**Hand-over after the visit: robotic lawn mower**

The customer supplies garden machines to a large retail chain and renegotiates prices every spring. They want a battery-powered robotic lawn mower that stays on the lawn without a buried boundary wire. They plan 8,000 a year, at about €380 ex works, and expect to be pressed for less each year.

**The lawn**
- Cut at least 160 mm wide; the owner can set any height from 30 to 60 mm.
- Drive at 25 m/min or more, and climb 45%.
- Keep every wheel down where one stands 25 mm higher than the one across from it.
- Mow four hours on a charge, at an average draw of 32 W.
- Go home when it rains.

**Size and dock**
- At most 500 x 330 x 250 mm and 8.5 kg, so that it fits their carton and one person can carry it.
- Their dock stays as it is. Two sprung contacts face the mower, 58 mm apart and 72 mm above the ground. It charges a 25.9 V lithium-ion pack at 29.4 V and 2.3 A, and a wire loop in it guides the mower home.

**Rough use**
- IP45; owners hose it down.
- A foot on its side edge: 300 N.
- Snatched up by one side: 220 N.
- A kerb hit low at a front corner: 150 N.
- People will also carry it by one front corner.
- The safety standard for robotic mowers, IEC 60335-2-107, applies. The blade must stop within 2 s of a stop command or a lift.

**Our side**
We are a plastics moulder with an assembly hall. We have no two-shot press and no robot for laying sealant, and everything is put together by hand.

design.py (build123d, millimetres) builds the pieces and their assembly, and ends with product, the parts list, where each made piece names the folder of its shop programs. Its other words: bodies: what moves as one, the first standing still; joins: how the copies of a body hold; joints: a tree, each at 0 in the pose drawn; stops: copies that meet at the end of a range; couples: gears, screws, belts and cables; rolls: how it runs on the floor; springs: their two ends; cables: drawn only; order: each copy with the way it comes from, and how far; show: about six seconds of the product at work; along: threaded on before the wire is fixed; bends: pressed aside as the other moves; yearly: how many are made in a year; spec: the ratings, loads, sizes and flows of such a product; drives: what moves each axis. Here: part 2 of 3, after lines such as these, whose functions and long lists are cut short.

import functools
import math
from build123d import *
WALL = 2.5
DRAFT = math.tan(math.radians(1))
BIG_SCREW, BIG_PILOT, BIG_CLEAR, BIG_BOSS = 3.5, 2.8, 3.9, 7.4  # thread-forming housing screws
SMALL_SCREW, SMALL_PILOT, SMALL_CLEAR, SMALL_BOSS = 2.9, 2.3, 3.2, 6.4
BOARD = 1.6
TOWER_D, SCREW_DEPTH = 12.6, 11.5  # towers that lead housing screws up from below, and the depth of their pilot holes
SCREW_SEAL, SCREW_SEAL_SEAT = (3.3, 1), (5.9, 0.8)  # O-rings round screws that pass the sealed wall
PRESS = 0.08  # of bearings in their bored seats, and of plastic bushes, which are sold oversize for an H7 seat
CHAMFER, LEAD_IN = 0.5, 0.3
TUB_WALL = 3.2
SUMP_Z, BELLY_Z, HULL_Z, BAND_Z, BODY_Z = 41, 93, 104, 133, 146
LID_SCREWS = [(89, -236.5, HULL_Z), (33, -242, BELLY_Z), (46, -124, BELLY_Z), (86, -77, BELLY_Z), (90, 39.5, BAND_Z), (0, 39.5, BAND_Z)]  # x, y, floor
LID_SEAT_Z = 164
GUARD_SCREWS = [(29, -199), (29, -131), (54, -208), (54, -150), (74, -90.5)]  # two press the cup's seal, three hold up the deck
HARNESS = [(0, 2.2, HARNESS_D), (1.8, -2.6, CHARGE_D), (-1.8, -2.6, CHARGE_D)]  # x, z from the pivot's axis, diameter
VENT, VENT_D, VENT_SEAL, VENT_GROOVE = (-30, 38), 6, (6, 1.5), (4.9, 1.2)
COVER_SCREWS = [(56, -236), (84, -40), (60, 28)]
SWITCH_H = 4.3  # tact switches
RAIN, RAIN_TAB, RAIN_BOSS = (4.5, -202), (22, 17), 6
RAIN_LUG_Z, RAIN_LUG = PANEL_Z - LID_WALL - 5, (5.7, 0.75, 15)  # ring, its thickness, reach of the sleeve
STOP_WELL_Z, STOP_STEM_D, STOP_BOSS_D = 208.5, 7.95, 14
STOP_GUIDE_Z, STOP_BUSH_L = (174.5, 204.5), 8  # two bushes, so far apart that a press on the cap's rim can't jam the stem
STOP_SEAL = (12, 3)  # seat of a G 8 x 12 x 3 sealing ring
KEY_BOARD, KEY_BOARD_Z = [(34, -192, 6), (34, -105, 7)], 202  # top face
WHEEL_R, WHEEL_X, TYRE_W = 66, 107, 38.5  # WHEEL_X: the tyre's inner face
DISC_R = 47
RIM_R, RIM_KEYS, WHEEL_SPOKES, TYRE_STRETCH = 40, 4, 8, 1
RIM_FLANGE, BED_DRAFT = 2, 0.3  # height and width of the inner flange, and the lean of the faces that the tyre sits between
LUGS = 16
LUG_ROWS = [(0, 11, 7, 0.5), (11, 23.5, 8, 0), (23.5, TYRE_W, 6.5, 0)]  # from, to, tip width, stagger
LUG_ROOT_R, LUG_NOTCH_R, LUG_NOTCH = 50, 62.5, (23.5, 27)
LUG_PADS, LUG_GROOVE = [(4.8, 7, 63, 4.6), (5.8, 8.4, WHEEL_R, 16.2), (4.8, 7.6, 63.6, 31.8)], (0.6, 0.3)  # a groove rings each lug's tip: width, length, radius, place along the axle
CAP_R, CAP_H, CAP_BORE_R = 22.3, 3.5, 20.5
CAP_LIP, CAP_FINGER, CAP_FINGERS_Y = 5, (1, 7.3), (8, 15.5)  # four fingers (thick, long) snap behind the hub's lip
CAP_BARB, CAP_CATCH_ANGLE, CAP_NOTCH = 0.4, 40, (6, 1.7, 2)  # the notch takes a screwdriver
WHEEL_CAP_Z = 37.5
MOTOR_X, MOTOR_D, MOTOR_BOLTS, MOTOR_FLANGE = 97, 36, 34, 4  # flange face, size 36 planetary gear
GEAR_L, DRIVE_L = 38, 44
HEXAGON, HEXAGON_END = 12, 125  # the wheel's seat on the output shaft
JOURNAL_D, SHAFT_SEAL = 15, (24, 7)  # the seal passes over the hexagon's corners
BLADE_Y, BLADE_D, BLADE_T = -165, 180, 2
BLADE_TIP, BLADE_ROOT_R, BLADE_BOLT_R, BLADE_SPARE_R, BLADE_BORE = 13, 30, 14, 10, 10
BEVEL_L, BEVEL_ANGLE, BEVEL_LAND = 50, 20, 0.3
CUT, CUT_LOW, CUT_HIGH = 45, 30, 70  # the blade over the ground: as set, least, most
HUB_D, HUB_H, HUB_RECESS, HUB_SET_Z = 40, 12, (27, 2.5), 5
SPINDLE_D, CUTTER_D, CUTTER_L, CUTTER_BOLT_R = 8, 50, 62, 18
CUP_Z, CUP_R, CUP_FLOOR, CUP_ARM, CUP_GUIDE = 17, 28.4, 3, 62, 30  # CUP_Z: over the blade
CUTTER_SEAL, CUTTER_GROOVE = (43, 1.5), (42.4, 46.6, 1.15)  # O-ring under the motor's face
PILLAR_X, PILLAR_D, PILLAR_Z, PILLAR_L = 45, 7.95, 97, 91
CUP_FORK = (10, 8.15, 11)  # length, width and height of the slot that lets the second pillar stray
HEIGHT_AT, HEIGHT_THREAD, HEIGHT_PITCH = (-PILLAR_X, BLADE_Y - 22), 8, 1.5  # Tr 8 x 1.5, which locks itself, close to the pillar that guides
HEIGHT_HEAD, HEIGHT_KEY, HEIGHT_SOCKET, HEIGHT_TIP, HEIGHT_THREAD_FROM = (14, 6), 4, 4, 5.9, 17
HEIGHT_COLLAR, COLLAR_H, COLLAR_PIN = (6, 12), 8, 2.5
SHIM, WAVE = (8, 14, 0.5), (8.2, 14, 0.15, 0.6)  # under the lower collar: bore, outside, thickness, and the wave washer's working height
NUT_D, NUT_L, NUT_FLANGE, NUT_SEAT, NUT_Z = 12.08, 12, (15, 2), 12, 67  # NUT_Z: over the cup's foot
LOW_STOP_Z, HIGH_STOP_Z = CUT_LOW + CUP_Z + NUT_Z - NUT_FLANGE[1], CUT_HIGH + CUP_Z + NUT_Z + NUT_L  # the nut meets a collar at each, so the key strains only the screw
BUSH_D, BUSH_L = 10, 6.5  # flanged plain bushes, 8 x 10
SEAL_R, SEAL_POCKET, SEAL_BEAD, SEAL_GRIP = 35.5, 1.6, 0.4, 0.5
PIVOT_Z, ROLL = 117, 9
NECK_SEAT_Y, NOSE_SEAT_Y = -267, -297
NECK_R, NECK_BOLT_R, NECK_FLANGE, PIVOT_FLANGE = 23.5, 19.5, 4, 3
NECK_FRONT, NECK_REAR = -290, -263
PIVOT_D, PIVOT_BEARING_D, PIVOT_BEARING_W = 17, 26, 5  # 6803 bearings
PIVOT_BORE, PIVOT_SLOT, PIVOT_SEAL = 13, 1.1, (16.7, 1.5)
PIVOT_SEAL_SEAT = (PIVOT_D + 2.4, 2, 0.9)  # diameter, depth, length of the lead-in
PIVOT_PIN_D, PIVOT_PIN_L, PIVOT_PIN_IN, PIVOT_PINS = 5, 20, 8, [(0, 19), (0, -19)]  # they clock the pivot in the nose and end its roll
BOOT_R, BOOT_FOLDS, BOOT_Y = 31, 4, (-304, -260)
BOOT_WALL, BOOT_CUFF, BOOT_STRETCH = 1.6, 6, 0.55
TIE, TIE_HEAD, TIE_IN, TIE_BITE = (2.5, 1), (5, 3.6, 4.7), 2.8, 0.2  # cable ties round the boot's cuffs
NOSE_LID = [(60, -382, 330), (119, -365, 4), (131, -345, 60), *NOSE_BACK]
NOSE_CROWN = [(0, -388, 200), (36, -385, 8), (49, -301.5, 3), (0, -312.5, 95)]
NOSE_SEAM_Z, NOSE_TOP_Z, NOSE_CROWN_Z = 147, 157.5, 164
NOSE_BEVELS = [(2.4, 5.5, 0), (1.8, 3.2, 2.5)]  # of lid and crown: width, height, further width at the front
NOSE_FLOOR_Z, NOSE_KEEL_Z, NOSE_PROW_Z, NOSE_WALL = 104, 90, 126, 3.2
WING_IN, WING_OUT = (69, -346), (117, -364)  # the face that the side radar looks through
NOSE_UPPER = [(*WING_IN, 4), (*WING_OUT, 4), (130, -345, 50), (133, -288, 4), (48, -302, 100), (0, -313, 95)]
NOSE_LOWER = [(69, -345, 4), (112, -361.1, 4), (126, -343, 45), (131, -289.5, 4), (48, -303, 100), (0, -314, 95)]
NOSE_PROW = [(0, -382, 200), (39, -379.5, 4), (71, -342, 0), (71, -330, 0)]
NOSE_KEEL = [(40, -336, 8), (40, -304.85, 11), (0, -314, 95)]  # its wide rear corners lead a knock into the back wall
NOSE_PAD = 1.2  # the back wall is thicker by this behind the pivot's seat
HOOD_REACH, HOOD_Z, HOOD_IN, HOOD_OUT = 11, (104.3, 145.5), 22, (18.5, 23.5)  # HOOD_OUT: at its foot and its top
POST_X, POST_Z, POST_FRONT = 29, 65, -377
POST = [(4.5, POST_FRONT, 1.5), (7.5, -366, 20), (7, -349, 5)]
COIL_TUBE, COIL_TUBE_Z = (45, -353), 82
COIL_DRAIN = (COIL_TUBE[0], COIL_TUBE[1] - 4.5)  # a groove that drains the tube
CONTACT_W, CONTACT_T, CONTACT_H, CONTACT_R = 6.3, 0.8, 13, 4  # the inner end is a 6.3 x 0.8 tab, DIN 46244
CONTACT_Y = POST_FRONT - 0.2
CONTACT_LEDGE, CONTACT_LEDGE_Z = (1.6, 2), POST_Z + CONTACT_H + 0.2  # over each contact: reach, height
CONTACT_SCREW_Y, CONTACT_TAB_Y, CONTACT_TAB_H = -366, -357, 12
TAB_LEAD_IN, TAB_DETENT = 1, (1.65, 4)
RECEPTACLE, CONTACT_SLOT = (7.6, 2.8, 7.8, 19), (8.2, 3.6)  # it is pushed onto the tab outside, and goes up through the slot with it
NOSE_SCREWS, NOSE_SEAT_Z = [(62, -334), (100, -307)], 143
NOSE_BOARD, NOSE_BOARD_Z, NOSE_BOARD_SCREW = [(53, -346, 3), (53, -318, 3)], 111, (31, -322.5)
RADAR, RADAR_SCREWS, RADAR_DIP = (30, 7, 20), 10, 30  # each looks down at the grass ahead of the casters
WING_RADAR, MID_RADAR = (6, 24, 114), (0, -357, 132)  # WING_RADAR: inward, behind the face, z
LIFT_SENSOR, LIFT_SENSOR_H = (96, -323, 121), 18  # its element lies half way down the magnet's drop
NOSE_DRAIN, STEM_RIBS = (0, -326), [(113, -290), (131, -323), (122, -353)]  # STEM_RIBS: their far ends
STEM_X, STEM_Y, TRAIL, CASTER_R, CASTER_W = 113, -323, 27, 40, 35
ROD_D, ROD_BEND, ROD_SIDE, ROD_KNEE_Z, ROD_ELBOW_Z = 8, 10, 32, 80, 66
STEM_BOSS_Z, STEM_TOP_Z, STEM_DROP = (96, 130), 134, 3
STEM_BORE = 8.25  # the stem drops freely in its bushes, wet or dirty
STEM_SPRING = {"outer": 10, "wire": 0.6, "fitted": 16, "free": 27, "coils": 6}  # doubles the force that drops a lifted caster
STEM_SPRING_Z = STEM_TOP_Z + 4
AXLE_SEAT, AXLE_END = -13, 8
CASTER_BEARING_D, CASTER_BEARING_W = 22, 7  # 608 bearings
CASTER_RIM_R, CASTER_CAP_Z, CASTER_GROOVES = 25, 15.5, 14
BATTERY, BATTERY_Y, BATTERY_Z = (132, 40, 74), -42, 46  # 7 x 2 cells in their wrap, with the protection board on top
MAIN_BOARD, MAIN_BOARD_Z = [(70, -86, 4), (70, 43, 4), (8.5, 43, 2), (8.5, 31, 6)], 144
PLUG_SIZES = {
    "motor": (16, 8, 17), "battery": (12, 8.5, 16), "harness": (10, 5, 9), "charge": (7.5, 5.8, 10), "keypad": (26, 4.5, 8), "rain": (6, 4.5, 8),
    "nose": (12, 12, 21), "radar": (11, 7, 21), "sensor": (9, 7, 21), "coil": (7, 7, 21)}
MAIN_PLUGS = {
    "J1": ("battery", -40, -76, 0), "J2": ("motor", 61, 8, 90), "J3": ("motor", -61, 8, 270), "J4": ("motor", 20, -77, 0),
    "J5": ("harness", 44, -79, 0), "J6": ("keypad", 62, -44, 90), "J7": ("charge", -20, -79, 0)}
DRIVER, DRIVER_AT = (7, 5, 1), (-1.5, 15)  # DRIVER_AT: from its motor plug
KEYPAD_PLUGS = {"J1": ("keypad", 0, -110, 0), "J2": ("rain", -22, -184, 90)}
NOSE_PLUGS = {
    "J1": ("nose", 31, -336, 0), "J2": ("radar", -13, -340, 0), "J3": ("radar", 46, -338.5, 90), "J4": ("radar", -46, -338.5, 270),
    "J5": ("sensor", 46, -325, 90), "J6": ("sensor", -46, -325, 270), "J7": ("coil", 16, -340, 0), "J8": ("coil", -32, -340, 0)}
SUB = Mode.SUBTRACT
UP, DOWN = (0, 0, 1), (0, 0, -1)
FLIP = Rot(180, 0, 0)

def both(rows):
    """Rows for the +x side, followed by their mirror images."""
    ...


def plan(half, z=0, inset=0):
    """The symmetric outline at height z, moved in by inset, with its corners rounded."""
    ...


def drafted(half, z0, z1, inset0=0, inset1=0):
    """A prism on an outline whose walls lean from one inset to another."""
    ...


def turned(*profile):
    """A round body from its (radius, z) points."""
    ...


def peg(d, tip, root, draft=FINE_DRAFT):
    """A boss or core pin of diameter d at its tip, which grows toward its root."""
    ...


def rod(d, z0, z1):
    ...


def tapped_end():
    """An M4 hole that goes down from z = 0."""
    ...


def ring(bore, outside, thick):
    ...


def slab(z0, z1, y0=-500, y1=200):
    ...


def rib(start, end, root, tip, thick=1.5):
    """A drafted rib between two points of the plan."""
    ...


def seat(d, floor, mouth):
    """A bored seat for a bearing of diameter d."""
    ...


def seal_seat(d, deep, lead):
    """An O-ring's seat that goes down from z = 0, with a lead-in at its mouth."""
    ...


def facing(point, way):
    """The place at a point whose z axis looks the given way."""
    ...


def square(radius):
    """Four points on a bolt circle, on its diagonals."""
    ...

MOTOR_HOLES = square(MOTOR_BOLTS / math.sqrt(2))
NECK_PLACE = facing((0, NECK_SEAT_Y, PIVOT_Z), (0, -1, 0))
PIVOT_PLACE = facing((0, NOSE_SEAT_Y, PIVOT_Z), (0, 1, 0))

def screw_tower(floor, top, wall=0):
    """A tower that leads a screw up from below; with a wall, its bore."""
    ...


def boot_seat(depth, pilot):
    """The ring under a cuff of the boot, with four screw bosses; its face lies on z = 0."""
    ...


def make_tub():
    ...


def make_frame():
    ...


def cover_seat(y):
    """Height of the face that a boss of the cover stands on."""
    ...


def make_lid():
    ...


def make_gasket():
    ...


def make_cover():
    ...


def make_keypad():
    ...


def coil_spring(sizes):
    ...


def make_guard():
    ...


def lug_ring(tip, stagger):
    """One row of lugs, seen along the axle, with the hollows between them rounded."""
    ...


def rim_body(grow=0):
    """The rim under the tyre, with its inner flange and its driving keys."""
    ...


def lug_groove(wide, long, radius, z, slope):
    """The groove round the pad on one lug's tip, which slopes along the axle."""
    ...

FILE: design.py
def make_tyre():
    with BuildPart() as tyre:
        for z0, z1, tip, stagger in LUG_ROWS:
            extrude(Pos(0, 0, z0) * lug_ring(tip, stagger), z1 - z0)
        add(turned((0, 0), (62, 0), (64, 9), (WHEEL_R, 11), (WHEEL_R, 21), (62.5, 36.5), (DISC_R + 3, TYRE_W), (0, TYRE_W)), mode=Mode.INTERSECT)
        add(turned((LUG_NOTCH_R, LUG_NOTCH[0]), (WHEEL_R + 1, LUG_NOTCH[0]), (WHEEL_R + 1, LUG_NOTCH[1]), (LUG_NOTCH_R, LUG_NOTCH[1])), mode=SUB)
        for (*_, stagger), pad, slope in zip(LUG_ROWS, LUG_PADS, (0.22, 0, -0.23)):
            with PolarLocations(0, LUGS, 360 / LUGS * stagger):
                add(lug_groove(*pad, slope), mode=SUB)
        with BuildSketch(Plane.XZ):  # the crowned carcass
            with BuildLine():
                Spline((51, 0), (56.5, 11), tangents=((1, 0.8), (0, 1)))
                Spline((56.5, 11), (55, 28), (49.5, TYRE_W - 0.3), tangents=((0, 1), (-1, 0.8)))
                Polyline((49.5, TYRE_W - 0.3), (0, TYRE_W - 0.3), (0, 0), (51, 0))
            make_face()
        revolve(axis=Axis.Z)
        add(rim_body(-TYRE_STRETCH), mode=SUB)
        add(rod(2 * DISC_R + 1.2, WHEEL_CAP_Z - 1.5, TYRE_W), mode=SUB)
    return tyre.part


def lip_notches(count, start, reach, root, tip):
    """Gaps in the lip that the cap snaps behind, one over each spoke."""
    return [Rot(0, 0, start + 360 * k / count) * rib((CAP_BORE_R - 1, 0), (reach, 0), root, tip, 2.6) for k in range(count)]


def wheel_notches():
    return lip_notches(WHEEL_SPOKES, 180 / WHEEL_SPOKES, CAP_BORE_R + 0.9, TYRE_W + 1, HEXAGON_END - WHEEL_X + 3)


def make_wheel_hub():
    under, face, end = WHEEL_CAP_Z - 1.5, WHEEL_CAP_Z + 1.5, HEXAGON_END - WHEEL_X
    with BuildPart() as hub:
        add(rim_body())
        add(turned((RIM_R + 0.5, 0), (RIM_R + 4, 0), (RIM_R + 4, 3)), mode=SUB)  # leads the tyre on
        add(peg(2 * (RIM_R - WALL) - 0.4, under, 0), mode=SUB)
        add(turned(
            (CAP_BORE_R, WHEEL_CAP_Z - CAP_LIP), (22.5, WHEEL_CAP_Z - CAP_LIP), (22.7, WHEEL_CAP_Z - 2), (25, WHEEL_CAP_Z - 2), (27, under), (RIM_R - 1, under), (RIM_R - 1, under - BED_DRAFT),
            (DISC_R, under), (DISC_R, face - 1.5), (DISC_R - 1.5, face - 0.7), (26, face), (23.5, WHEEL_CAP_Z), (CAP_BORE_R, WHEEL_CAP_Z)))
        with PolarLocations(0, WHEEL_SPOKES, 180 / WHEEL_SPOKES):
            add(rib((8, 0), (25, 0), end + 3, 5, 1.8))
            add(rib((CAP_BORE_R + 0.5, 0), (RIM_R - 1, 0), under + 0.3, 4, 1.6))
        add(wheel_notches(), mode=SUB)
        add(peg(19.5, 3, end + 3))
        with BuildSketch(Plane.XY.offset(end)):
            RegularPolygon(HEXAGON / 2 + 0.02, 6, major_radius=False)
        extrude(amount=-end, taper=-0.6, mode=SUB)
        add(rod(5.4, end, end + 3), mode=SUB)
    return hub.part


CAP_CREST = CAP_LIP + CAP_BARB / math.tan(math.radians(CAP_CATCH_ANGLE))


def cap_notch():
    wide, high, deep = CAP_NOTCH
    return Pos(deep - CAP_R, 0) * Box(30, wide, high, align=(Align.MAX, Align.CENTER, Align.MIN))


def make_hub_cap():
    (thick, long), (near, far), skirt, barb = CAP_FINGER, CAP_FINGERS_Y, CAP_BORE_R - 0.1, CAP_BORE_R + CAP_BARB
    with BuildPart() as cap:
        add(turned((0, 0), (skirt, 0), (skirt, 0.12 - CAP_LIP), (barb, -CAP_CREST), (barb, -CAP_CREST - 0.3), (skirt - 0.3, -long), (0, -long)))
        add(slab(-long, 0, -far, far) - slab(-long, 0, -near, near), mode=Mode.INTERSECT)
        add(peg(2 * CAP_R - 0.1, CAP_H, 0, DRAFT))
        fillet(cap.edges().group_by(Axis.Z)[-1], 1)
        add([peg(2 * (skirt - thick) - 0.1, CAP_H - 1.8, -long), cap_notch()], mode=SUB)
    return cap.part


# ---------------------------------------------------------------- Blade and height slide


def blade_corners():
    """One arm's corners: root, both tips."""
    reach = math.sqrt((BLADE_D / 2) ** 2 - (BLADE_TIP / 2) ** 2)
    root = BLADE_ROOT_R / math.sqrt(2)
    return [Vector(root, -root), Vector(reach, -BLADE_TIP / 2), Vector(reach, BLADE_TIP / 2)]


def blade_edges():
    """The eight cutting edges, each with the metal on its left."""
    root, tip, _ = blade_corners()
    way = (tip - root).normalized()
    start, end = tip - way * BEVEL_L, tip + way * 3
    pair = [(start, end), (Vector(end.X, -end.Y), Vector(start.X, -start.Y))]
    return [[p.rotate(Axis.Z, 90 * k) for p in edge] for k in range(4) for edge in pair]


BLADE_HOLES = [(0, 0, BLADE_BORE), *[(x, y, 4.4) for x, y in square(BLADE_BOLT_R)], *[(BLADE_SPARE_R * x, BLADE_SPARE_R * y, 3.4) for x, y in ((1, 0), (0, 1), (-1, 0), (0, -1))]]
BLADE_FILLET = 10


def make_blade():
    run = BLADE_T / math.tan(math.radians(BEVEL_ANGLE))
    with BuildPart() as blade:
        with BuildSketch() as star:
            Polygon(*[p.rotate(Axis.Z, 90 * k) for k in range(4) for p in blade_corners()], align=None)
            fillet(star.vertices().sort_by_distance((0, 0))[:4], BLADE_FILLET)
            for x, y, d in BLADE_HOLES:
                with Locations((x, y)):
                    Circle(d / 2, mode=SUB)
        extrude(amount=BLADE_T)
        for start, end in blade_edges():
            way = end - start
            with BuildSketch(Plane(start + Vector(0, 0, BEVEL_LAND), x_dir=Vector(UP).cross(way), z_dir=way)):
                Polygon((-run, -BLADE_T), (run, BLADE_T), (-run, BLADE_T), align=None)
            extrude(amount=way.length, mode=SUB)
    return blade.part


HUB_SPIGOT = BLADE_BORE - 0.1


def make_blade_hub():
    recess, floor = HUB_RECESS[0] / 2, HUB_H - HUB_RECESS[1]
    with BuildPart() as hub:
        add(turned((0, -BLADE_T), (HUB_SPIGOT / 2 - LEAD_IN, -BLADE_T), (HUB_SPIGOT / 2, LEAD_IN - BLADE_T), (HUB_SPIGOT / 2, 0), (HUB_D / 2, 0), (HUB_D / 2, HUB_H), (recess, HUB_H), (recess, floor), (0, floor)))
        chamfer([e for e in hub.edges().filter_by(GeomType.CIRCLE) if e.radius > recess + 1], CHAMFER)
        add(rod(SPINDLE_D, -BLADE_T, HUB_H), mode=SUB)
        chamfer(hub.edges().filter_by(GeomType.CIRCLE).group_by(SortBy.RADIUS)[0].sort_by(Axis.Z)[-1], LEAD_IN)
        with Locations(*square(BLADE_BOLT_R)):
            add(rod(4, 0, HUB_H), mode=SUB)
        with Locations(facing((0, 0, HUB_SET_Z), (1, 0, 0))):
            add(rod(4, 0, HUB_D / 2), mode=SUB)
    return hub.part


CUP_GUIDE_AT, CUP_FORK_AT, CUP_NUT_AT = (-PILLAR_X, 0), (PILLAR_X, 0), (HEIGHT_AT[0], HEIGHT_AT[1] - BLADE_Y)
NUT_RECESS = 17.5  # takes the nut's flange and the lower collar


def make_motor_cup():
    arm, (slot_l, slot_w, slot_h) = CUP_ARM + 3, CUP_FORK
    with BuildPart() as cup:
        add(peg(2 * CUP_R, 0, CUP_ARM))
        chamfer(cup.edges().group_by(Axis.Z)[0], 1)
        with BuildSketch(Plane.XY.offset(CUP_ARM)):
            Circle(CUP_R + 4)
            for end, wide in ((CUP_GUIDE_AT, 24), (CUP_FORK_AT, 17), (CUP_NUT_AT, 24)):
                SlotArc(Edge.make_line((0, 0), end), wide)
        extrude(amount=3)
        add(peg(2 * CUP_R + 1.6, arm + 9, arm - 1))
        add([rib((0, 0), end, arm - 1, arm + 8, 1.8) for end in (CUP_GUIDE_AT, CUP_FORK_AT, CUP_NUT_AT)])
        add(rib(CUP_GUIDE_AT, CUP_NUT_AT, arm - 1, NUT_Z + NUT_L - 1, 1.8))
        with Locations(CUP_GUIDE_AT):
            add(peg(14.6, CUP_ARM + CUP_GUIDE, arm - 1))
            add(rod(BUSH_D, CUP_ARM, CUP_ARM + CUP_GUIDE), mode=SUB)
        for z, grow, mode in ((arm - 1, 5.2, Mode.ADD), (CUP_ARM, 0, SUB)):
            with BuildSketch(Plane.XY.offset(z)):
                with Locations(CUP_FORK_AT):
                    SlotOverall(slot_l + grow, slot_w + grow)
            extrude(amount=CUP_ARM + slot_h - z, taper=0.6 if grow else -0.6, mode=mode)
        with Locations(CUP_NUT_AT):
            add([peg(NUT_RECESS + 4.5, NUT_Z + WALL, arm - 1), peg(NUT_D + 5, NUT_Z + NUT_L, NUT_Z)])
            add([peg(NUT_RECESS, NUT_Z, CUP_ARM), rod(NUT_SEAT, NUT_Z, NUT_Z + NUT_L)], mode=SUB)
        add(peg(2 * (CUP_R - WALL), CUP_FLOOR, arm + 10), mode=SUB)
        add(Pos(0, 0, CUP_FLOOR - CUTTER_GROOVE[2]) * ring(*CUTTER_GROOVE), mode=SUB)
        add(peg(25, -4.5, 1))  # labyrinth collar, which reaches into the blade hub
        add(peg(22.1, -4.5, CUP_FLOOR), mode=SUB)
        with Locations(*square(CUTTER_BOLT_R)):
            add(rod(4.4, 0, CUP_FLOOR), mode=SUB)
    return cup.part


def make_cup_seal():
    """A lip that wipes the cup, on a flange whose bead the guard presses against the tub."""
    lip, bead = CUP_R - SEAL_GRIP, SEAL_R - 2
    return turned(
        (SEAL_R, 0), (bead + 0.9, 0), (bead + 0.4, SEAL_BEAD), (bead - 0.4, SEAL_BEAD), (bead - 0.9, 0), (lip + 2.6, 0),
        (lip, -3), (lip, -3.8), (lip + 0.8, -3.8), (lip + 3, -SEAL_POCKET), (SEAL_R, -SEAL_POCKET))


def make_guide_pillar():
    with BuildPart() as pillar:
        add(rod(PILLAR_D, 0, PILLAR_L))
        chamfer(pillar.edges().filter_by(GeomType.CIRCLE), CHAMFER)
        with Locations(FLIP):
            add(tapped_end(), mode=SUB)
    return pillar.part


HEIGHT_SHOULDER = HIGH_STOP_Z - BELLY_Z  # along the screw, whose head bears under the tub
HEIGHT_PINS = (LOW_STOP_Z - BELLY_Z - COLLAR_H / 2, HEIGHT_SHOULDER + COLLAR_H / 2)
HEIGHT_THREAD_TO, HEIGHT_END = HEIGHT_SHOULDER - 1, HEIGHT_SHOULDER + COLLAR_H + 1


def make_height_screw():
    (head, high), shank, tip = HEIGHT_HEAD, HEIGHT_THREAD / 2, HEIGHT_TIP / 2
    with BuildPart() as screw:
        add(turned((0, -high), (head / 2, -high), (head / 2, 0), (shank, 0), (shank, HEIGHT_THREAD_TO), (tip, HEIGHT_SHOULDER), (tip, HEIGHT_END - CHAMFER), (tip - CHAMFER, HEIGHT_END), (0, HEIGHT_END)))
        with BuildSketch(Plane.XY.offset(-high)):
            RegularPolygon(HEIGHT_KEY / 2, 6, major_radius=False)
        extrude(amount=HEIGHT_SOCKET, mode=SUB)  # for a 4 mm hexagon key
        with Locations(*(facing((0, 0, z), (0, 1, 0)) for z in HEIGHT_PINS)):
            add(rod(COLLAR_PIN, -HEIGHT_THREAD, HEIGHT_THREAD), mode=SUB)
    return screw.part


def make_height_nut():
    flange, thick = NUT_FLANGE
    return turned((HEIGHT_THREAD / 2, -thick), (flange / 2, -thick), (flange / 2, 0), (NUT_D / 2, 0), (NUT_D / 2, NUT_L - CHAMFER), (NUT_D / 2 - CHAMFER, NUT_L), (HEIGHT_THREAD / 2, NUT_L))


# ---------------------------------------------------------------- Neck and nose

NECK_OUT, NECK_IN = NECK_SEAT_Y - NECK_FRONT, NECK_SEAT_Y - NECK_REAR  # along the neck, from the tub's seat
PIVOT_FLANGE_D, PIVOT_SHOULDER_D, PIVOT_PILOT, NECK_BORE, ROLL_STOP = 46, 19.4, 6, 23.2, 4
PIVOT_SHOULDER, PIVOT_GROOVE = NECK_FRONT - NOSE_SEAT_Y, NECK_REAR - NOSE_SEAT_Y  # along the pivot, from the nose's seat
PIVOT_END = PIVOT_GROOVE + 4


def make_neck():
    with BuildPart() as neck:
        add(rod(2 * NECK_R - 0.6, 0, NECK_FLANGE))
        add([peg(31, NECK_OUT, 1), peg(32, NECK_IN, 1)])
        for side in (1, -1):  # stops for the pivot's pins
            with PolarLocations(0, 2, -side * ROLL), Locations((side * (PIVOT_PIN_D + ROLL_STOP + 0.1) / 2, 0)):
                add(rib((0, 13), (0, 21.5), 1, NECK_OUT, ROLL_STOP))
        add(peg(NECK_BORE, NECK_IN, NECK_OUT, DRAFT), mode=SUB)
        add([seat(PIVOT_BEARING_D, NECK_IN + PIVOT_BEARING_W, NECK_IN), seat(PIVOT_BEARING_D, NECK_OUT - PIVOT_BEARING_W, NECK_OUT)], mode=SUB)  # seats for 6803 bearings
        with Locations(*square(NECK_BOLT_R)):
            add(rod(SMALL_CLEAR, 0, NECK_FLANGE), mode=SUB)
    return neck.part


def make_pivot():
    with BuildPart() as pivot:
        add([rod(PIVOT_D, -PIVOT_PILOT, PIVOT_END), rod(PIVOT_SHOULDER_D, 0, PIVOT_SHOULDER), rod(PIVOT_FLANGE_D, 0, PIVOT_FLANGE)])
        add(rod(PIVOT_BORE, -PIVOT_PILOT, PIVOT_END), mode=SUB)
        ends = pivot.edges().filter_by(GeomType.CIRCLE).group_by(Axis.Z)
        chamfer(ends[0] + ends[-1], CHAMFER)
        add(Pos(0, 0, PIVOT_GROOVE) * ring(EXTERNAL_CIRCLIP_GROOVE, PIVOT_D + 1, PIVOT_SLOT), mode=SUB)  # groove for a DIN 471 circlip, 17
        with Locations(*square(NECK_BOLT_R)):
            add(rod(SMALL_CLEAR, 0, PIVOT_FLANGE), mode=SUB)
        with Locations(*PIVOT_PINS):
            add(rod(PIVOT_PIN_D, 0, PIVOT_FLANGE), mode=SUB)
    return pivot.part


def make_harness_grommet():
    """Closes the pivot's bore round the harness; origin: under its flange."""
    tight = PIVOT_BORE / 2 + 0.3
    with BuildPart() as grommet:
        add(turned((0, 1.5), (8, 1.5), (8, 0), (tight, 0), (tight, -7), (tight - 0.8, -8), (0, -8)))
        for x, z, d in HARNESS:
            with Locations((x, -z)):
                add(rod(d, -8, 1.5), mode=SUB)
    return grommet.part


def boot_line(out):
    """The boot's section, moved out from its inner face."""
    length, cuff = BOOT_Y[1] - BOOT_Y[0], BOOT_CUFF
    grip = NECK_R - BOOT_STRETCH + out * (1 + BOOT_STRETCH / BOOT_WALL)
    pitch = (length - 2 * cuff) / BOOT_FOLDS
    line = [(grip, 0), (grip, cuff - 0.5 - out / 2)]
    for k in range(BOOT_FOLDS):
        middle, flat = cuff + (k + 0.5) * pitch, 0.5 + out * 0.6
        line += [(BOOT_R - BOOT_WALL + out, middle - flat), (BOOT_R - BOOT_WALL + out, middle + flat)]
        if k < BOOT_FOLDS - 1:
            line += [(NECK_R + 1 + out, middle + pitch / 2 + way * (1.5 - out * 0.6)) for way in (-1, 1)]
    return [*line, (grip, length - cuff + 0.5 + out / 2), (grip, length)]


def make_boot():
    return turned(*boot_line(BOOT_WALL), *reversed(boot_line(0)))


def wing_plane(side):
    """The face of a wing that its radar looks through: x along it, y up, z outward."""
    inner, outer = Vector(side * WING_IN[0], WING_IN[1]), Vector(side * WING_OUT[0], WING_OUT[1])
    along = (outer - inner).normalized() * side
    return Plane((inner + outer) / 2, x_dir=along, z_dir=along.cross(Vector(UP)))


def radar_places():
    """Each radar's foot: the middle one, then those in the wings."""
    wings, (inward, behind, z) = [wing_plane(side) for side in (1, -1)], WING_RADAR
    return [Pos(*MID_RADAR), *[Location(Plane(w.origin - w.z_dir * behind - w.x_dir * (side * inward) + Vector(0, 0, z), x_dir=w.x_dir, z_dir=UP)) for w, side in zip(wings, (1, -1))]]

def nose_screw_bosses():
    """Tops of the bosses for the radars, the lift sensors and the board."""
    radars = [tuple((place * Pos(x, 0)).position) for place in radar_places() for x in (-RADAR_SCREWS, RADAR_SCREWS)]
    return radars, both([LIFT_SENSOR]), both([(*NOSE_BOARD_SCREW, NOSE_BOARD_Z)])


def post_body(wall):
    with BuildPart() as post:
        add(drafted(POST, POST_Z + wall, NOSE_PROW_Z + 6, wall, wall - 0.7))
        with BuildSketch(Plane.YZ):  # the toe that the contact wraps round
            with Locations((POST_FRONT + wall + 20, POST_Z + wall + 50)):
                RectangleRounded(40.2, 100.2, CONTACT_R + 0.8)
            with Locations((POST_FRONT, POST_Z + wall + CONTACT_R + 50)):
                Rectangle(20, 100)
        extrude(amount=10, both=True, mode=Mode.INTERSECT)
    return post.part


def post_web():
    """The web behind a post."""
    front, rear, top = POST[-1][1] - 2, -333, NOSE_FLOOR_Z + 7
    with BuildPart() as web:
        add(rib((0, front), (0, rear), top, POST_Z, 2))
        with BuildSketch(Plane.YZ):
            Polygon((front, POST_Z + 3), (rear - 4, NOSE_KEEL_Z - 4), (rear, top), (front, top), align=None)
        extrude(amount=5, both=True, mode=Mode.INTERSECT)
    return web.part


def padded(half):
    """An outline of the nose with the middle of its back moved forward."""
    return [*half[:-2], *((x, y - NOSE_PAD, r) for x, y, r in half[-2:])]


@functools.cache
def nose_body_solid(wall=0):
    """The nose's lower shell: outer body, or with a wall the room inside."""
    top = NOSE_SEAM_Z + (5 if wall else 0)
    lower, upper, keel = (padded(half) if wall else half for half in (NOSE_LOWER, NOSE_UPPER, NOSE_KEEL))
    with BuildPart() as prow:
        add(drafted(NOSE_PROW, NOSE_FLOOR_Z, top, wall + 0.8, wall))
        with BuildSketch(Plane.YZ):
            Polygon((-390, 100), (-390, NOSE_PROW_Z + wall), (-372 + wall / 2, NOSE_PROW_Z + wall), (-346 + wall / 2, NOSE_FLOOR_Z + 1 + wall), (-320, NOSE_FLOOR_Z + 1 + wall), (-320, 100), align=None)
        extrude(amount=100, both=True, mode=SUB)
    with BuildPart() as body:
        loft([plan(lower, NOSE_FLOOR_Z + wall, wall), plan(upper, top, wall)], ruled=True)
        add(prow.part)
        add(drafted(keel, NOSE_KEEL_Z + wall, NOSE_FLOOR_Z + wall + 0.5, wall + 0.6, wall + 0.3))
        with Locations(*both([(POST_X, 0)])):
            add(post_body(wall * 0.75))
        with Locations(*both([COIL_TUBE])):
            add(peg(14.4 - 1.4 * wall, COIL_TUBE_Z + wall * 0.7, NOSE_PROW_Z))
    return body.part


def hood_section(side, ahead, inset):
    """A hood's outline, so far ahead of the wing's face and moved in by inset."""
    low, high = HOOD_Z[0] + inset, HOOD_Z[1] - inset
    corners = ((inset - HOOD_IN, low), (HOOD_OUT[0] - inset, low), (HOOD_OUT[1] - inset, high), (inset - HOOD_IN, high))
    with BuildSketch(Plane(Pos(0, -ahead) * wing_plane(side).location)) as section:
        Polygon(*[(side * u, z) for u, z in corners][::side], align=None)
        fillet(section.vertices(), 3.5)
    return section.sketch


def wing_hood(side):
    """The frame round a radar window, which leans forward toward its foot."""
    lean = math.degrees(math.atan2(HOOD_REACH - 1, HOOD_Z[1] - HOOD_Z[0]))
    with BuildPart() as hood:  # its sides run along y, as the mould's slide does
        loft([hood_section(side, -2, 0), hood_section(side, HOOD_REACH + 2, 0.3)], ruled=True)
        loft([hood_section(side, -2, 3), hood_section(side, HOOD_REACH + 2, 2.7)], ruled=True, mode=SUB)
        split(bisect_by=Plane(wing_plane(side).location * Pos(0, HOOD_Z[1], 1) * Rot(-lean, 0, 0)), keep=Keep.BOTTOM)
    return hood.part


def make_nose_body():
    floor = NOSE_FLOOR_Z + 1
    with BuildPart() as room:
        add(nose_body_solid(NOSE_WALL))
        for side in (1, -1):  # ribs that tie each caster's boss to the walls
            add([rib((side * STEM_X, STEM_Y), (side * x, y), floor, STEM_BOSS_Z[1] - 1, 2) for x, y in STEM_RIBS], mode=SUB)
        for x, y, top in sum(nose_screw_bosses(), []):
            with Locations((x, y)):
                add(peg(SMALL_BOSS, top, NOSE_KEEL_Z), mode=SUB)
    with BuildPart() as nose:
        add(nose_body_solid())
        add([drafted(half, NOSE_SEAM_Z, NOSE_SEAM_Z + WALL, WALL + 0.2, WALL + 0.2) for half in (NOSE_LID, NOSE_CROWN)])  # close the lid's overhang
        add([wing_hood(side) for side in (1, -1)])
        with Locations(PIVOT_PLACE):
            add(boot_seat(15.5, 13.5))
            add(peg(PIVOT_D + 7, 0, -15.5))
            with Locations(*PIVOT_PINS):
                add(peg(PIVOT_PIN_D + 3.4, 0, -15.5))
                add(peg(PIVOT_PIN_D - 0.1, -13.5, 0), mode=SUB)
        with Locations(*both([(POST_X, 0)])):
            add(post_web())
            with Locations((0, POST_FRONT, CONTACT_LEDGE_Z)):
                Box(CONTACT_W, 2 * CONTACT_LEDGE[0], CONTACT_LEDGE[1], align=(Align.CENTER, Align.CENTER, Align.MIN))
        add(room.part, mode=SUB)
        with Locations(PIVOT_PLACE):
            add(peg(PIVOT_D + 0.1, -20, 0), mode=SUB)
            add(seal_seat(*PIVOT_SEAL_SEAT), mode=SUB)
        with Locations(NOSE_DRAIN):
            add(rod(3, NOSE_KEEL_Z, NOSE_KEEL_Z + NOSE_WALL), mode=SUB)
        with Locations(*both([COIL_DRAIN])):
            add(peg(2.4, COIL_TUBE_Z, NOSE_PROW_Z), mode=SUB)

        with Locations(*both([(STEM_X, STEM_Y)])):
            add([peg(14.6, STEM_BOSS_Z[0], floor), peg(14.6, STEM_BOSS_Z[1], floor)])
            add(rod(BUSH_D, *STEM_BOSS_Z), mode=SUB)
        with Locations(*both(NOSE_SCREWS)):
            add(screw_tower(NOSE_FLOOR_Z, NOSE_SEAT_Z))
            add(screw_tower(NOSE_FLOOR_Z, NOSE_SEAT_Z, WALL), mode=SUB)
            add(rod(BIG_CLEAR, NOSE_SEAT_Z - WALL, NOSE_SEAT_Z), mode=SUB)
        for x, y, top in sum(nose_screw_bosses(), []):
            with Locations((x, y)):
                add(peg(SMALL_PILOT - 0.1, max(top - 13.5, NOSE_FLOOR_Z + 2 if abs(x) > NOSE_KEEL[0][0] else 0), top), mode=SUB)
        with Locations(*both([(POST_X, CONTACT_SCREW_Y)])):
            add(peg(SMALL_BOSS, POST_Z + 11.5, POST_Z + 1))
            add(peg(SMALL_PILOT, POST_Z + 9.5, POST_Z), mode=SUB)
        with Locations(*both([(POST_X, CONTACT_TAB_Y + CONTACT_T / 2, POST_Z)])):
            Box(*CONTACT_SLOT, 6, mode=SUB)
    return nose.part


def nose_lid_body(wall=0):
    foot = NOSE_SEAM_Z - (1 if wall else 0)
    with BuildPart() as body:
        for half, top, fall, (wide, high, front) in zip((NOSE_LID, NOSE_CROWN), (NOSE_TOP_Z, NOSE_CROWN_Z), (1, 2.5), NOSE_BEVELS):
            slope = Pos(0, STEM_Y, top) * Rot(fall, 0, 0) * Pos(0, -STEM_Y)
            face = [(x, y + front * (y < STEM_Y), r) for x, y, r in half]
            loft([plan(half, foot, wall), slope * plan(half, -high - wall / 2, wall + 0.3), slope * plan(face, -wall, wide + 0.3 + wall * 0.75)], ruled=True)
    return body.part


def make_nose_lid():
    with BuildPart() as lid:
        add(nose_lid_body())
        add(nose_lid_body(WALL), mode=SUB)
        with Locations(*both(NOSE_SCREWS)):
            add(peg(BIG_BOSS - 0.4, NOSE_SEAT_Z, NOSE_TOP_Z - 1))
            add(peg(BIG_PILOT, NOSE_SEAT_Z + SCREW_DEPTH, NOSE_SEAT_Z), mode=SUB)
        seat_z = STEM_SPRING_Z + STEM_SPRING["fitted"]
        with Locations(*both([(STEM_X, STEM_Y)])):  # seats and pegs of the stems' springs
            add([peg(STEM_SPRING["outer"] + 1, seat_z, NOSE_TOP_Z - 1), peg(7, seat_z - 8, seat_z, 4 * DRAFT)])
            add(peg(4.4, seat_z + 1, seat_z - 8), mode=SUB)
    return lid.part


CONTACT_TAB_R = 1


def make_contact():
    """Origin: under the post's front edge."""
    back = CONTACT_TAB_Y - CONTACT_Y
    with BuildPart() as contact:
        with BuildSketch(Plane.YZ) as strip:
            Polygon((0, CONTACT_H), (-CONTACT_T, CONTACT_H), (-CONTACT_T, -CONTACT_T), (back + CONTACT_T, -CONTACT_T), (back + CONTACT_T, CONTACT_TAB_H), (back, CONTACT_TAB_H), (back, 0), (0, 0), align=None)
            for corner, radius in (((0, 0), CONTACT_R), ((-CONTACT_T, -CONTACT_T), CONTACT_R + CONTACT_T), ((back, 0), CONTACT_TAB_R), ((back + CONTACT_T, -CONTACT_T), CONTACT_TAB_R + CONTACT_T)):
                fillet(strip.vertices().sort_by_distance(corner)[0], radius)
        extrude(amount=CONTACT_W / 2, both=True)
        chamfer([edge for edge in contact.edges().filter_by(Axis.Y).group_by(Axis.Y)[-1] if edge.center().Z > CONTACT_TAB_H - 1], TAB_LEAD_IN)
        with Locations(facing((0, back, CONTACT_TAB_H - TAB_DETENT[1]), (0, 1, 0))):
            add(rod(TAB_DETENT[0], 0, CONTACT_T), mode=SUB)
        with Locations((0, CONTACT_SCREW_Y - CONTACT_Y)):
            add(rod(SMALL_CLEAR, -CONTACT_T, 0), mode=SUB)
    return contact.part


# ---------------------------------------------------------------- Casters

STEM_PIN_Z, AXLE_PIN_X = STEM_BOSS_Z[0] - 1 - COLLAR_H / 2, AXLE_SEAT - COLLAR_H / 2


def rod_corners(side):
    """A caster rod's centre line from the stem's top to the axle's end; the stem stands on the z axis."""
    return [Vector(p) for p in ((0, 0, STEM_TOP_Z), (0, 0, ROD_KNEE_Z), (-side * ROD_SIDE, 0, ROD_ELBOW_Z), (-side * ROD_SIDE, TRAIL, CASTER_R), (side * AXLE_END, TRAIL, CASTER_R))]


def caster_rod(side):
    with BuildPart() as bent:
        with BuildLine() as centre:
            FilletPolyline(*rod_corners(side), radius=ROD_BEND)
        with BuildSketch(Plane.XY.offset(STEM_TOP_Z)):
            Circle(ROD_D / 2 - 0.01)
        sweep(path=centre.line)
        with Locations((0, 0, STEM_TOP_Z), facing(rod_corners(side)[-1], (side, 0, 0))):
            add(tapped_end(), mode=SUB)
        with Locations(facing((0, 0, STEM_PIN_Z), (1, 0, 0)), facing((side * AXLE_PIN_X, TRAIL, CASTER_R), UP)):  # each in the neutral plane of a knock from ahead
            add(rod(COLLAR_PIN, -ROD_D, ROD_D), mode=SUB)
    return bent.part


def make_left_caster_rod():
    return caster_rod(1)


def make_right_caster_rod():
    return caster_rod(-1)


def make_stem_bush():
    return flanged_bush(STEM_BORE)


def make_stem_spring():
    return coil_spring(STEM_SPRING)


def caster_rim():
    """The rim's outside: a ridge round its middle keys the tyre."""
    edge = CASTER_W / 2
    return turned((0, -edge), (CASTER_RIM_R - 0.3, -edge), (CASTER_RIM_R, -1.2), (CASTER_RIM_R + 1.5, -1.2), (CASTER_RIM_R + 1.5, 1.2), (CASTER_RIM_R, 1.2), (CASTER_RIM_R - 0.3, edge), (0, edge))


CASTER_SPOKES, CASTER_BORE, CASTER_SEAT, CASTER_DISC = 6, 19.2, CASTER_BEARING_W + 0.1, 1.6


def caster_notches():
    return lip_notches(CASTER_SPOKES, 0, CASTER_RIM_R - 2.4, CASTER_CAP_Z, AXLE_END - 1)


def make_caster_hub():
    edge, catch = CASTER_W / 2, CASTER_CAP_Z - CAP_LIP
    with BuildPart() as hub:
        add(caster_rim())
        add(turned((0, -edge), (CASTER_RIM_R - 2.2, -edge), (CASTER_RIM_R - 2.5, catch), (CAP_BORE_R, catch), (CAP_BORE_R, CASTER_CAP_Z), (CAP_R + 0.6, CASTER_CAP_Z), (CAP_R + 1.4, edge), (0, edge)), mode=SUB)
        add(rod(2 * CAP_BORE_R, AXLE_SEAT, AXLE_SEAT + CASTER_DISC))  # closes the inner side but for a narrow ring, through which the lip is moulded
        with PolarLocations(0, CASTER_SPOKES):
            add([rib((12, 0), (CAP_BORE_R, 0), AXLE_SEAT, AXLE_END - 1, 1.4), rib((CAP_BORE_R - 0.3, 0), (CASTER_RIM_R - 1, 0), AXLE_END - 1, AXLE_SEAT, 1.4)])
        add(caster_notches(), mode=SUB)
        add(peg(27, AXLE_END, AXLE_SEAT))
        add(peg(CASTER_BORE, AXLE_END, AXLE_SEAT, DRAFT), mode=SUB)
        add([seat(CASTER_BEARING_D, AXLE_SEAT + CASTER_SEAT, AXLE_SEAT), seat(CASTER_BEARING_D, AXLE_END - CASTER_SEAT, AXLE_END)], mode=SUB)  # seats for 608 bearings
    return hub.part


def make_caster_tyre():
    edge, flank = CASTER_W / 2 - 0.4, 32
    with BuildPart() as tyre:
        with BuildSketch(Plane.XZ):
            with BuildLine():
                Spline((flank, -edge), (37.3, -11.5), (CASTER_R, 0), (37.3, 11.5), (flank, edge), tangents=((1, 0.8), (-1, 0.8)))
                Polyline((flank, edge), (0, edge), (0, -edge), (flank, -edge))
            make_face()
        revolve(axis=Axis.Z)
        with BuildPart(mode=Mode.PRIVATE) as groove:
            with BuildSketch(Plane.XZ):
                Polygon((40.2, 2), (42, 2), (42, 16), (34.2, 16), align=None)
            extrude(amount=0.8, both=True)
        with PolarLocations(0, CASTER_GROOVES):
            add([groove.part, Rot(180, 0, 180 / CASTER_GROOVES) * groove.part], mode=SUB)
        add(caster_rim(), mode=SUB)
    return tyre.part


# ---------------------------------------------------------------- Bought units and standard parts

GEAR_NOSE, JOURNAL_END, SHAFT_END = 10.5, 13, HEXAGON_END - MOTOR_X


def make_wheel_gearbox():
    """Origin: the flange's bearing face. The output points to +z."""
    with BuildPart() as gearbox:
        with BuildSketch():
            RectangleRounded(MOTOR_BOLTS + 10, MOTOR_BOLTS + 10, 5)
            with Locations(*MOTOR_HOLES):
                Circle(BIG_CLEAR / 2, mode=SUB)
        extrude(amount=MOTOR_FLANGE)
        add([rod(MOTOR_D, -GEAR_L, 0), rod(30, 0, GEAR_NOSE)])
        for z in (-9, -18, -27):  # joints between the three stages
            add(turned((MOTOR_D / 2 - 0.4, z), (MOTOR_D, z), (MOTOR_D, z - 0.5), (MOTOR_D / 2 - 0.4, z - 0.5)), mode=SUB)
        add([rod(SHAFT_SEAL[0], GEAR_NOSE - SHAFT_SEAL[1], GEAR_NOSE), rod(JOURNAL_D + 0.1, -10, GEAR_NOSE)], mode=SUB)
    return gearbox.part


def make_wheel_motor():
    end = -GEAR_L - DRIVE_L
    with BuildPart() as motor:
        add(turned((0, -GEAR_L), (17.8, -GEAR_L), (17.8, end + 7), (16.5, end + 7), (16.5, end + 1), (15.5, end), (0, end)))  # can and Hall sensor cap
        add(rod(9, end - 2, end))  # cable outlet
    return motor.part


def make_wheel_shaft():
    journal, corners = JOURNAL_D / 2, HEXAGON / math.sqrt(3)
    with BuildPart() as shaft:
        with BuildSketch(Plane.XY.offset(JOURNAL_END)):
            RegularPolygon(HEXAGON / 2, 6, major_radius=False)
        extrude(amount=SHAFT_END - JOURNAL_END)
        add(turned((HEXAGON / 2 - 0.3, SHAFT_END), (journal, SHAFT_END), (journal, SHAFT_END - 1.8)), mode=SUB)
        add(turned((0, -10), (journal, -10), (journal, JOURNAL_END - 2), (corners, JOURNAL_END), (0, JOURNAL_END)))  # a cone leads the seal's lips on
        add(rod(5, SHAFT_END - 12, SHAFT_END), mode=SUB)
    return shaft.part


def make_shaft_seal():
    lip, outside, wide = JOURNAL_D / 2, SHAFT_SEAL[0] / 2, SHAFT_SEAL[1]
    return turned((lip, 0.3), (lip + 1.5, 0), (outside, 0), (outside, wide), (outside - 1.2, wide), (outside - 1.3, 2), (lip + 2.1, 2), (lip + 2.3, wide - 0.4), (lip + 1.6, wide - 0.4), (lip, 5), (lip + 1.4, 2))


SPINDLE_END = 0.5 - CUP_Z - CUP_FLOOR  # from the motor's face


def make_blade_motor():
    """Origin: the mounting face. The shaft points to -z."""
    with BuildPart() as motor:
        add(turned((5.1, -2.5), (11, -2.5), (11, 0), (CUTTER_D / 2, 0), (CUTTER_D / 2, 9), (CUTTER_D / 2 - 0.6, 9), (CUTTER_D / 2 - 0.6, CUTTER_L - 12), (CUTTER_D / 2, CUTTER_L - 12), (CUTTER_D / 2, CUTTER_L - 2), (CUTTER_D / 2 - 2, CUTTER_L), (0, CUTTER_L), (0, 20), (5.1, 20)))
        with Locations(*square(CUTTER_BOLT_R)):
            add(rod(4, 0, 8), mode=SUB)
    return motor.part


def make_blade_shaft():
    shoulder = BLADE_T + HUB_H - HUB_RECESS[1] - CUP_Z - CUP_FLOOR
    with BuildPart() as shaft:
        add([rod(10, shoulder, 20), rod(SPINDLE_D, SPINDLE_END, shoulder)])
        with Locations((SPINDLE_D - 0.5, 0, SPINDLE_END + 6)):
            Box(SPINDLE_D, SPINDLE_D, 7, mode=SUB)  # flat for the set screw
        add(rod(4, SPINDLE_END, SPINDLE_END + 8), mode=SUB)
    return shaft.part


def make_battery():
    with BuildPart() as battery:
        Box(*BATTERY, align=(Align.CENTER, Align.CENTER, Align.MIN))
        fillet(battery.edges().filter_by(Axis.Z), 9)
    return battery.part


RADAR_BODY = Pos(0, -3.5) * Rot(RADAR_DIP, 0, 0)  # the lower edge of its back


def make_radar():
    """A potted radar sensor that looks down toward -y, with a foot behind it."""
    with BuildPart() as radar:
        with BuildSketch():
            with Locations((0, -1)):
                RectangleRounded(RADAR[0], 9, 1.5)
            with Locations((-RADAR_SCREWS, 0), (RADAR_SCREWS, 0)):
                Circle(SMALL_CLEAR / 2, mode=SUB)
        extrude(amount=WALL)
        with BuildSketch(Plane(RADAR_BODY)):
            RectangleRounded(*RADAR[:2], 1.5, align=(Align.CENTER, Align.MAX))
        extrude(amount=RADAR[2])
    return radar.part


def make_lift_sensor():
    with BuildPart() as sensor:
        with BuildSketch():
            RectangleRounded(9, 9, 1.5)
            Circle(SMALL_CLEAR / 2, mode=SUB)
        extrude(amount=WALL)
        with Locations((6, 0, 0)):
            Box(5, 9, LIFT_SENSOR_H, align=(Align.CENTER, Align.CENTER, Align.MIN))
    return sensor.part


def make_boot_tie():
    """A cable tie drawn shut round a cuff, its tail cut off."""
    radius = NECK_R + BOOT_WALL - TIE_BITE
    with BuildPart() as tie:
        add(Pos(0, 0, -TIE[0] / 2) * ring(2 * radius, 2 * (radius + TIE[1]), TIE[0]))
        with Locations((0, radius + TIE[1] / 2)):
            Box(*TIE_HEAD, align=(Align.CENTER, Align.MIN, Align.CENTER))
    return tie.part


def make_loop_coil():
    return turned((0, 0), (5, 0), (5, 2), (4.5, 2), (4.5, 12), (5, 12), (5, 14), (0, 14))


def make_plug(kind):
    """A header with its keyed plug in it; it stands on the board."""
    length, width, high = PLUG_SIZES[kind]
    with BuildPart() as plug:
        Box(length, width, high * 0.6, align=(Align.CENTER, Align.CENTER, Align.MIN))
        Box(length - 1.4, width - 1, high, align=(Align.CENTER, Align.CENTER, Align.MIN))
        with Locations((0, width / 2, high * 0.4)):
            Box(3, 2, high * 0.5, align=(Align.CENTER, Align.CENTER, Align.MIN))  # latch
    return plug.part


def make_motor_driver():
    with BuildPart() as driver:
        Box(*DRIVER, align=(Align.CENTER, Align.CENTER, Align.MIN))
    return driver.part


def make_rain_lug():
    """A crimp ring terminal; its sleeve points to +x."""
    outside, thick, reach = RAIN_LUG
    with BuildPart() as lug:
        with BuildSketch():
            Circle(outside / 2)
            Rectangle(6, 2.8, align=(Align.MIN, Align.CENTER))
            Circle(1.6, mode=SUB)
        extrude(amount=thick)
        with Locations(facing((0, 0, 1.65), (1, 0, 0))):
            add(rod(4.3, 5, reach))
    return lug.part


def make_rain_nut():
    with BuildPart() as nut:
        with BuildSketch():
            RegularPolygon(2.75, 6, major_radius=False)
            Circle(1.5, mode=SUB)
        extrude(amount=2.4)
    return nut.part


def make_receptacle():
    """A push-on receptacle with its crimp above it; origin: the middle of the tab's end."""
    wide, thick, grip, long = RECEPTACLE
    with BuildPart() as receptacle:
        with Locations((0, 0, -grip)):
            Box(wide, thick, grip + 1, align=(Align.CENTER, Align.CENTER, Align.MIN))
            Box(CONTACT_W, CONTACT_T - 0.04, grip, align=(Align.CENTER, Align.CENTER, Align.MIN), mode=SUB)
        add(rod(thick, 1, long - grip))
    return receptacle.part


def make_wave_washer():
    """Three waves, at its working height."""
    bore, outside, thick, high = WAVE
    turns = [math.radians(10 * k) for k in range(36)]
    rims = [Edge.make_spline([(d / 2 * math.cos(a), d / 2 * math.sin(a), (high - thick) / 2 * (1 + math.cos(3 * a))) for a in turns], periodic=True) for d in (bore, outside)]
    with BuildPart() as washer:
        extrude(Face.make_surface_from_curves(*rims), amount=thick, dir=UP)
    return washer.part


def make_vent():
    """Origin: the tub's outer face. Its barb snaps over the inner one."""
    stem, (groove, deep) = VENT_D / 2, VENT_GROOVE
    return turned((0, -3), (5.5, -3), (6, -2.5), (6, -0.6), (groove, -0.6), (groove, -deep), (stem, -deep), (stem, TUB_WALL), (stem + 0.4, TUB_WALL), (stem - 0.5, TUB_WALL + 2), (stem - 1, TUB_WALL + 2), (stem - 1, -1), (0, -1))


def make_key_switch():
    with BuildPart() as switch:
        Box(6, 6, 3.5, align=(Align.CENTER, Align.CENTER, Align.MIN))
        add(rod(3.5, 0, SWITCH_H))
    return switch.part


def pinned_collar(bore, outside):
    """A shaft collar with a cross hole; its bearing face lies on z = 0."""
    with BuildPart() as collar:
        add(turned((bore / 2, 0), (bore / 2 + 2, 0), (bore / 2 + 2, -0.5), (outside / 2, -0.5), (outside / 2, -COLLAR_H), (bore / 2, -COLLAR_H)))
        with Locations(facing((0, 0, -COLLAR_H / 2), (0, 1, 0))):
            add(rod(COLLAR_PIN, -outside, outside), mode=SUB)
    return collar.part


def spring_pin(d, length):
    """A slotted pin as it sits in its hole, about its middle."""
    with BuildPart() as pin:
        with BuildSketch():
            Circle(d / 2)
            Circle(0.3 * d, mode=SUB)
            Rectangle(0.08 * d, d, align=(Align.CENTER, Align.MIN), mode=SUB)
        extrude(amount=length / 2, both=True)
    return pin.part


def outer_ring(bore, outside, wide):
    with BuildPart() as race:
        add(ring(bore, outside, wide))
        chamfer(race.edges().filter_by(GeomType.CIRCLE).group_by(SortBy.RADIUS)[-1], LEAD_IN)
    return race.part


def make_stop_seal():
    """A rubber-covered steel ring with its lip toward the weather."""
    outside, high, lip = STOP_SEAL[0] / 2 + 0.12, STOP_SEAL[1] - 0.1, STOP_STEM_D / 2 - 0.1
    return turned((lip + 0.7, 0), (outside, 0), (outside, high), (outside - 0.9, high), (outside - 0.9, 1.2), (lip + 0.9, 1.2), (lip + 0.6, high), (lip, high - 0.3))


def make_flanged_screw():
    with BuildPart() as flanged:
        add([screw(4, 10, 7.6, 2.2), rod(9.4, 0, 0.8)])
    return flanged.part


def o_ring(bore, cord):
    with BuildPart() as seal:
        Torus((bore + cord) / 2, cord / 2)
    return seal.part


def flanged_bush(bore):
    outside = (BUSH_D + PRESS) / 2
    return turned((bore / 2, 1), (7.5, 1), (7.5, 0), (outside, 0), (outside, 0.8 - BUSH_L), (outside - LEAD_IN, -BUSH_L), (bore / 2, -BUSH_L))


def make_stop_bush():
    outside = (BUSH_D + PRESS) / 2
    return turned((4, 0), (outside - LEAD_IN, 0), (outside, 0.8), (outside, STOP_BUSH_L - 0.8), (outside - LEAD_IN, STOP_BUSH_L), (4, STOP_BUSH_L))


# Shaft circlip DIN 471, 17 x 1
EXTERNAL_CIRCLIP_T = 1  # ring thickness
EXTERNAL_CIRCLIP_LUG = 3.8  # height of the lugs, across the ring
EXTERNAL_CIRCLIP_B = 2.3  # ring's width opposite the gap
EXTERNAL_CIRCLIP_HOLE = 1.7  # plier holes
EXTERNAL_CIRCLIP_WIDE = 3.4  # width of a lug, along the ring
EXTERNAL_CIRCLIP_GROOVE = 16.2  # groove diameter
EXTERNAL_CIRCLIP_GAP = 3.3  # gap between the lugs, fitted


def make_external_circlip_ring():
    inner = EXTERNAL_CIRCLIP_GROOVE / 2  # it sits on the groove's floor
    across = EXTERNAL_CIRCLIP_GAP / 2 + EXTERNAL_CIRCLIP_WIDE / 2  # from the middle to a plier hole
    with BuildPart() as ring:
        with BuildSketch() as flat:
            with Locations((0, 0.2 * EXTERNAL_CIRCLIP_B)):
                Circle(inner + 0.8 * EXTERNAL_CIRCLIP_B)  # off centre: the ring thins towards its lugs
            with Locations((-across, -0.6 * inner), (across, -0.6 * inner)):
                Rectangle(EXTERNAL_CIRCLIP_WIDE, inner + EXTERNAL_CIRCLIP_LUG, align=(Align.CENTER, Align.MAX))
            Circle(inner + EXTERNAL_CIRCLIP_LUG, mode=Mode.INTERSECT)
            Circle(inner, mode=Mode.SUBTRACT)
            Rectangle(EXTERNAL_CIRCLIP_GAP, inner + 2 * EXTERNAL_CIRCLIP_LUG, align=(Align.CENTER, Align.MAX), mode=Mode.SUBTRACT)
            fillet(flat.vertices(), 0.15 * EXTERNAL_CIRCLIP_B)
            down = math.sqrt((inner + EXTERNAL_CIRCLIP_LUG - EXTERNAL_CIRCLIP_HOLE) ** 2 - across**2)
            with Locations((-across, -down), (across, -down)):
                Circle(EXTERNAL_CIRCLIP_HOLE / 2, mode=Mode.SUBTRACT)  # for the pliers
        extrude(amount=EXTERNAL_CIRCLIP_T)
    return ring.part


def open_ring(groove, outside, thick, gap):
    """An E-clip, open toward -y."""
    with BuildPart() as clip:
        with BuildSketch():
            Circle(outside / 2)
            Circle(groove / 2, mode=SUB)
            Rectangle(gap, outside, align=(Align.CENTER, Align.MAX), mode=SUB)
        extrude(amount=thick)
    return clip.part


def screw(d, length, head, high, tapping=False):
    """A pan or button head screw: cross recess if it forms its own thread or is an M3, else a hexagon socket."""
    point = (0.1 * d, 0.8 * d) if tapping else (0.38 * d, 0.12 * d)
    with BuildPart() as part:
        add(turned((0, -length), (point[0], -length), (d / 2, point[1] - length), (d / 2, 0), (head / 2, 0), (head / 2, high * (0.55 if tapping else 0.3)), (head * 0.3, high), (0, high)))
        with BuildSketch(Plane.XY.offset(high)):
            if tapping or d == 3:
                Rectangle(d * 0.9, d * 0.22)
                Rectangle(d * 0.22, d * 0.9)
            else:
                RegularPolygon(d * 0.31, 6, major_radius=False)
        extrude(amount=-high * 0.6, mode=SUB)
    return part.part


# ---------------------------------------------------------------- Places

SIDES = (1, -1)
WHEEL_PLACES = [facing((side * WHEEL_X, 0, WHEEL_R), (side, 0, 0)) for side in SIDES]
STEM_PLACES = [Pos(side * STEM_X, STEM_Y, 0) for side in SIDES]
CASTER_PLACES = [facing((side * STEM_X, STEM_Y + TRAIL, CASTER_R), (side, 0, 0)) for side in SIDES]
BLADE_PLACE = Pos(0, BLADE_Y, CUT)
CUP_PLACE = BLADE_PLACE * Pos(0, 0, CUP_Z)
BLADE_ANGLE = 45
PLUGS = [  # (board, reference, kind, place)
    *(("Main board", ref, kind, Location((x, y, MAIN_BOARD_Z + BOARD), turn)) for ref, (kind, x, y, turn) in MAIN_PLUGS.items()),
    *(("Keypad board", ref, kind, Location((x, y, KEY_BOARD_Z - BOARD), turn) * FLIP) for ref, (kind, x, y, turn) in KEYPAD_PLUGS.items()),
    *(("Nose board", ref, kind, Location((x, y, NOSE_BOARD_Z + BOARD), turn)) for ref, (kind, x, y, turn) in NOSE_PLUGS.items()),
]
DRIVER_PLACES = [place * Pos(*DRIVER_AT) * Rot(0, 0, -90) for _, _, kind, place in PLUGS if kind == "motor"]


def plugs(of_kind):
    plug = make_plug(of_kind)
    return [place * plug for _, _, kind, place in PLUGS if kind == of_kind]


if __name__ == "__main__":
    housing_screw, small_screw = screw(BIG_SCREW, 13, 6.6, 2.9, True), screw(SMALL_SCREW, 9.5, 5.5, 2.4, True)
    neck_screw = screw(SMALL_SCREW, 13, 5.5, 2.4, True)
    m4_screw, m4_short, m5_screw, m3_screw = screw(4, 10, 7.6, 2.2), screw(4, 8, 7.6, 2.2), screw(5, 12, 9.5, 2.75), screw(3, 16, 5.6, 2.4)
    bush, washer, collar, pin = make_stem_bush(), ring(4.3, 12, 1), pinned_collar(ROD_D, 2 * ROD_D), spring_pin(COLLAR_PIN, 2 * ROD_D)
    tyre, wheel_hub, cap, caster_tyre, caster_hub = make_tyre(), make_wheel_hub(), make_hub_cap(), make_caster_tyre(), make_caster_hub()
    gearbox, wheel_motor, wheel_shaft, radar = make_wheel_gearbox(), make_wheel_motor(), make_wheel_shaft(), make_radar()
    spindle = BLADE_PLACE * Rot(0, 0, BLADE_ANGLE)
    radar_bosses, sensor_bosses, board_bosses = nose_screw_bosses()

    sealed_screws = [*((x, y, LID_SEAT_Z) for x, y, _ in both(LID_SCREWS)), *((x, y, cover_seat(y)) for x, y in both(COVER_SCREWS))]
    axle_seats = [place * Pos(0, 0, z) for z in (AXLE_SEAT, AXLE_END - CASTER_BEARING_W) for place in CASTER_PLACES]
    pivot_seats = [NECK_PLACE * Pos(0, 0, z) for z in (NECK_OUT - PIVOT_BEARING_W, NECK_IN)]
    lugs = [Pos(x, y, RAIN_LUG_Z) * Rot(180, 0, 0 if x > 0 else 180) for x, y in both([RAIN])]
    collars = [*(place * Pos(0, 0, STEM_BOSS_Z[0] - 1) * Rot(0, 0, 90) for place in STEM_PLACES), *(place * Pos(0, 0, AXLE_SEAT) for place in CASTER_PLACES)]

    assembly = Compound(children=[
        Pos() * make_tub(),  # Tub-1
        Pos() * make_frame(),  # Frame-1
        Pos() * make_gasket(),  # Gasket-1
        Pos() * make_lid(),  # Lid-1
        Pos() * make_cover(),  # Cover-1
        Pos() * make_keypad(),  # Keypad-1
        Pos() * make_guard(),  # Guard-1
        *[Pos(x, y, LID_SEAT_Z - WALL) * FLIP * housing_screw for x, y, _ in both(LID_SCREWS)],  # Lid screw
        *[Pos(x, y, z - SCREW_SEAL_SEAT[1] / 2) * o_ring(*SCREW_SEAL) for x, y, z in sealed_screws],  # Screw seal
        *[Pos(x, y, cover_seat(y) - WALL) * FLIP * housing_screw for x, y in both(COVER_SCREWS)],  # Cover screw
        *[Pos(x, y, BELLY_Z - WALL) * FLIP * housing_screw for x, y in both(GUARD_SCREWS)],  # Guard screw
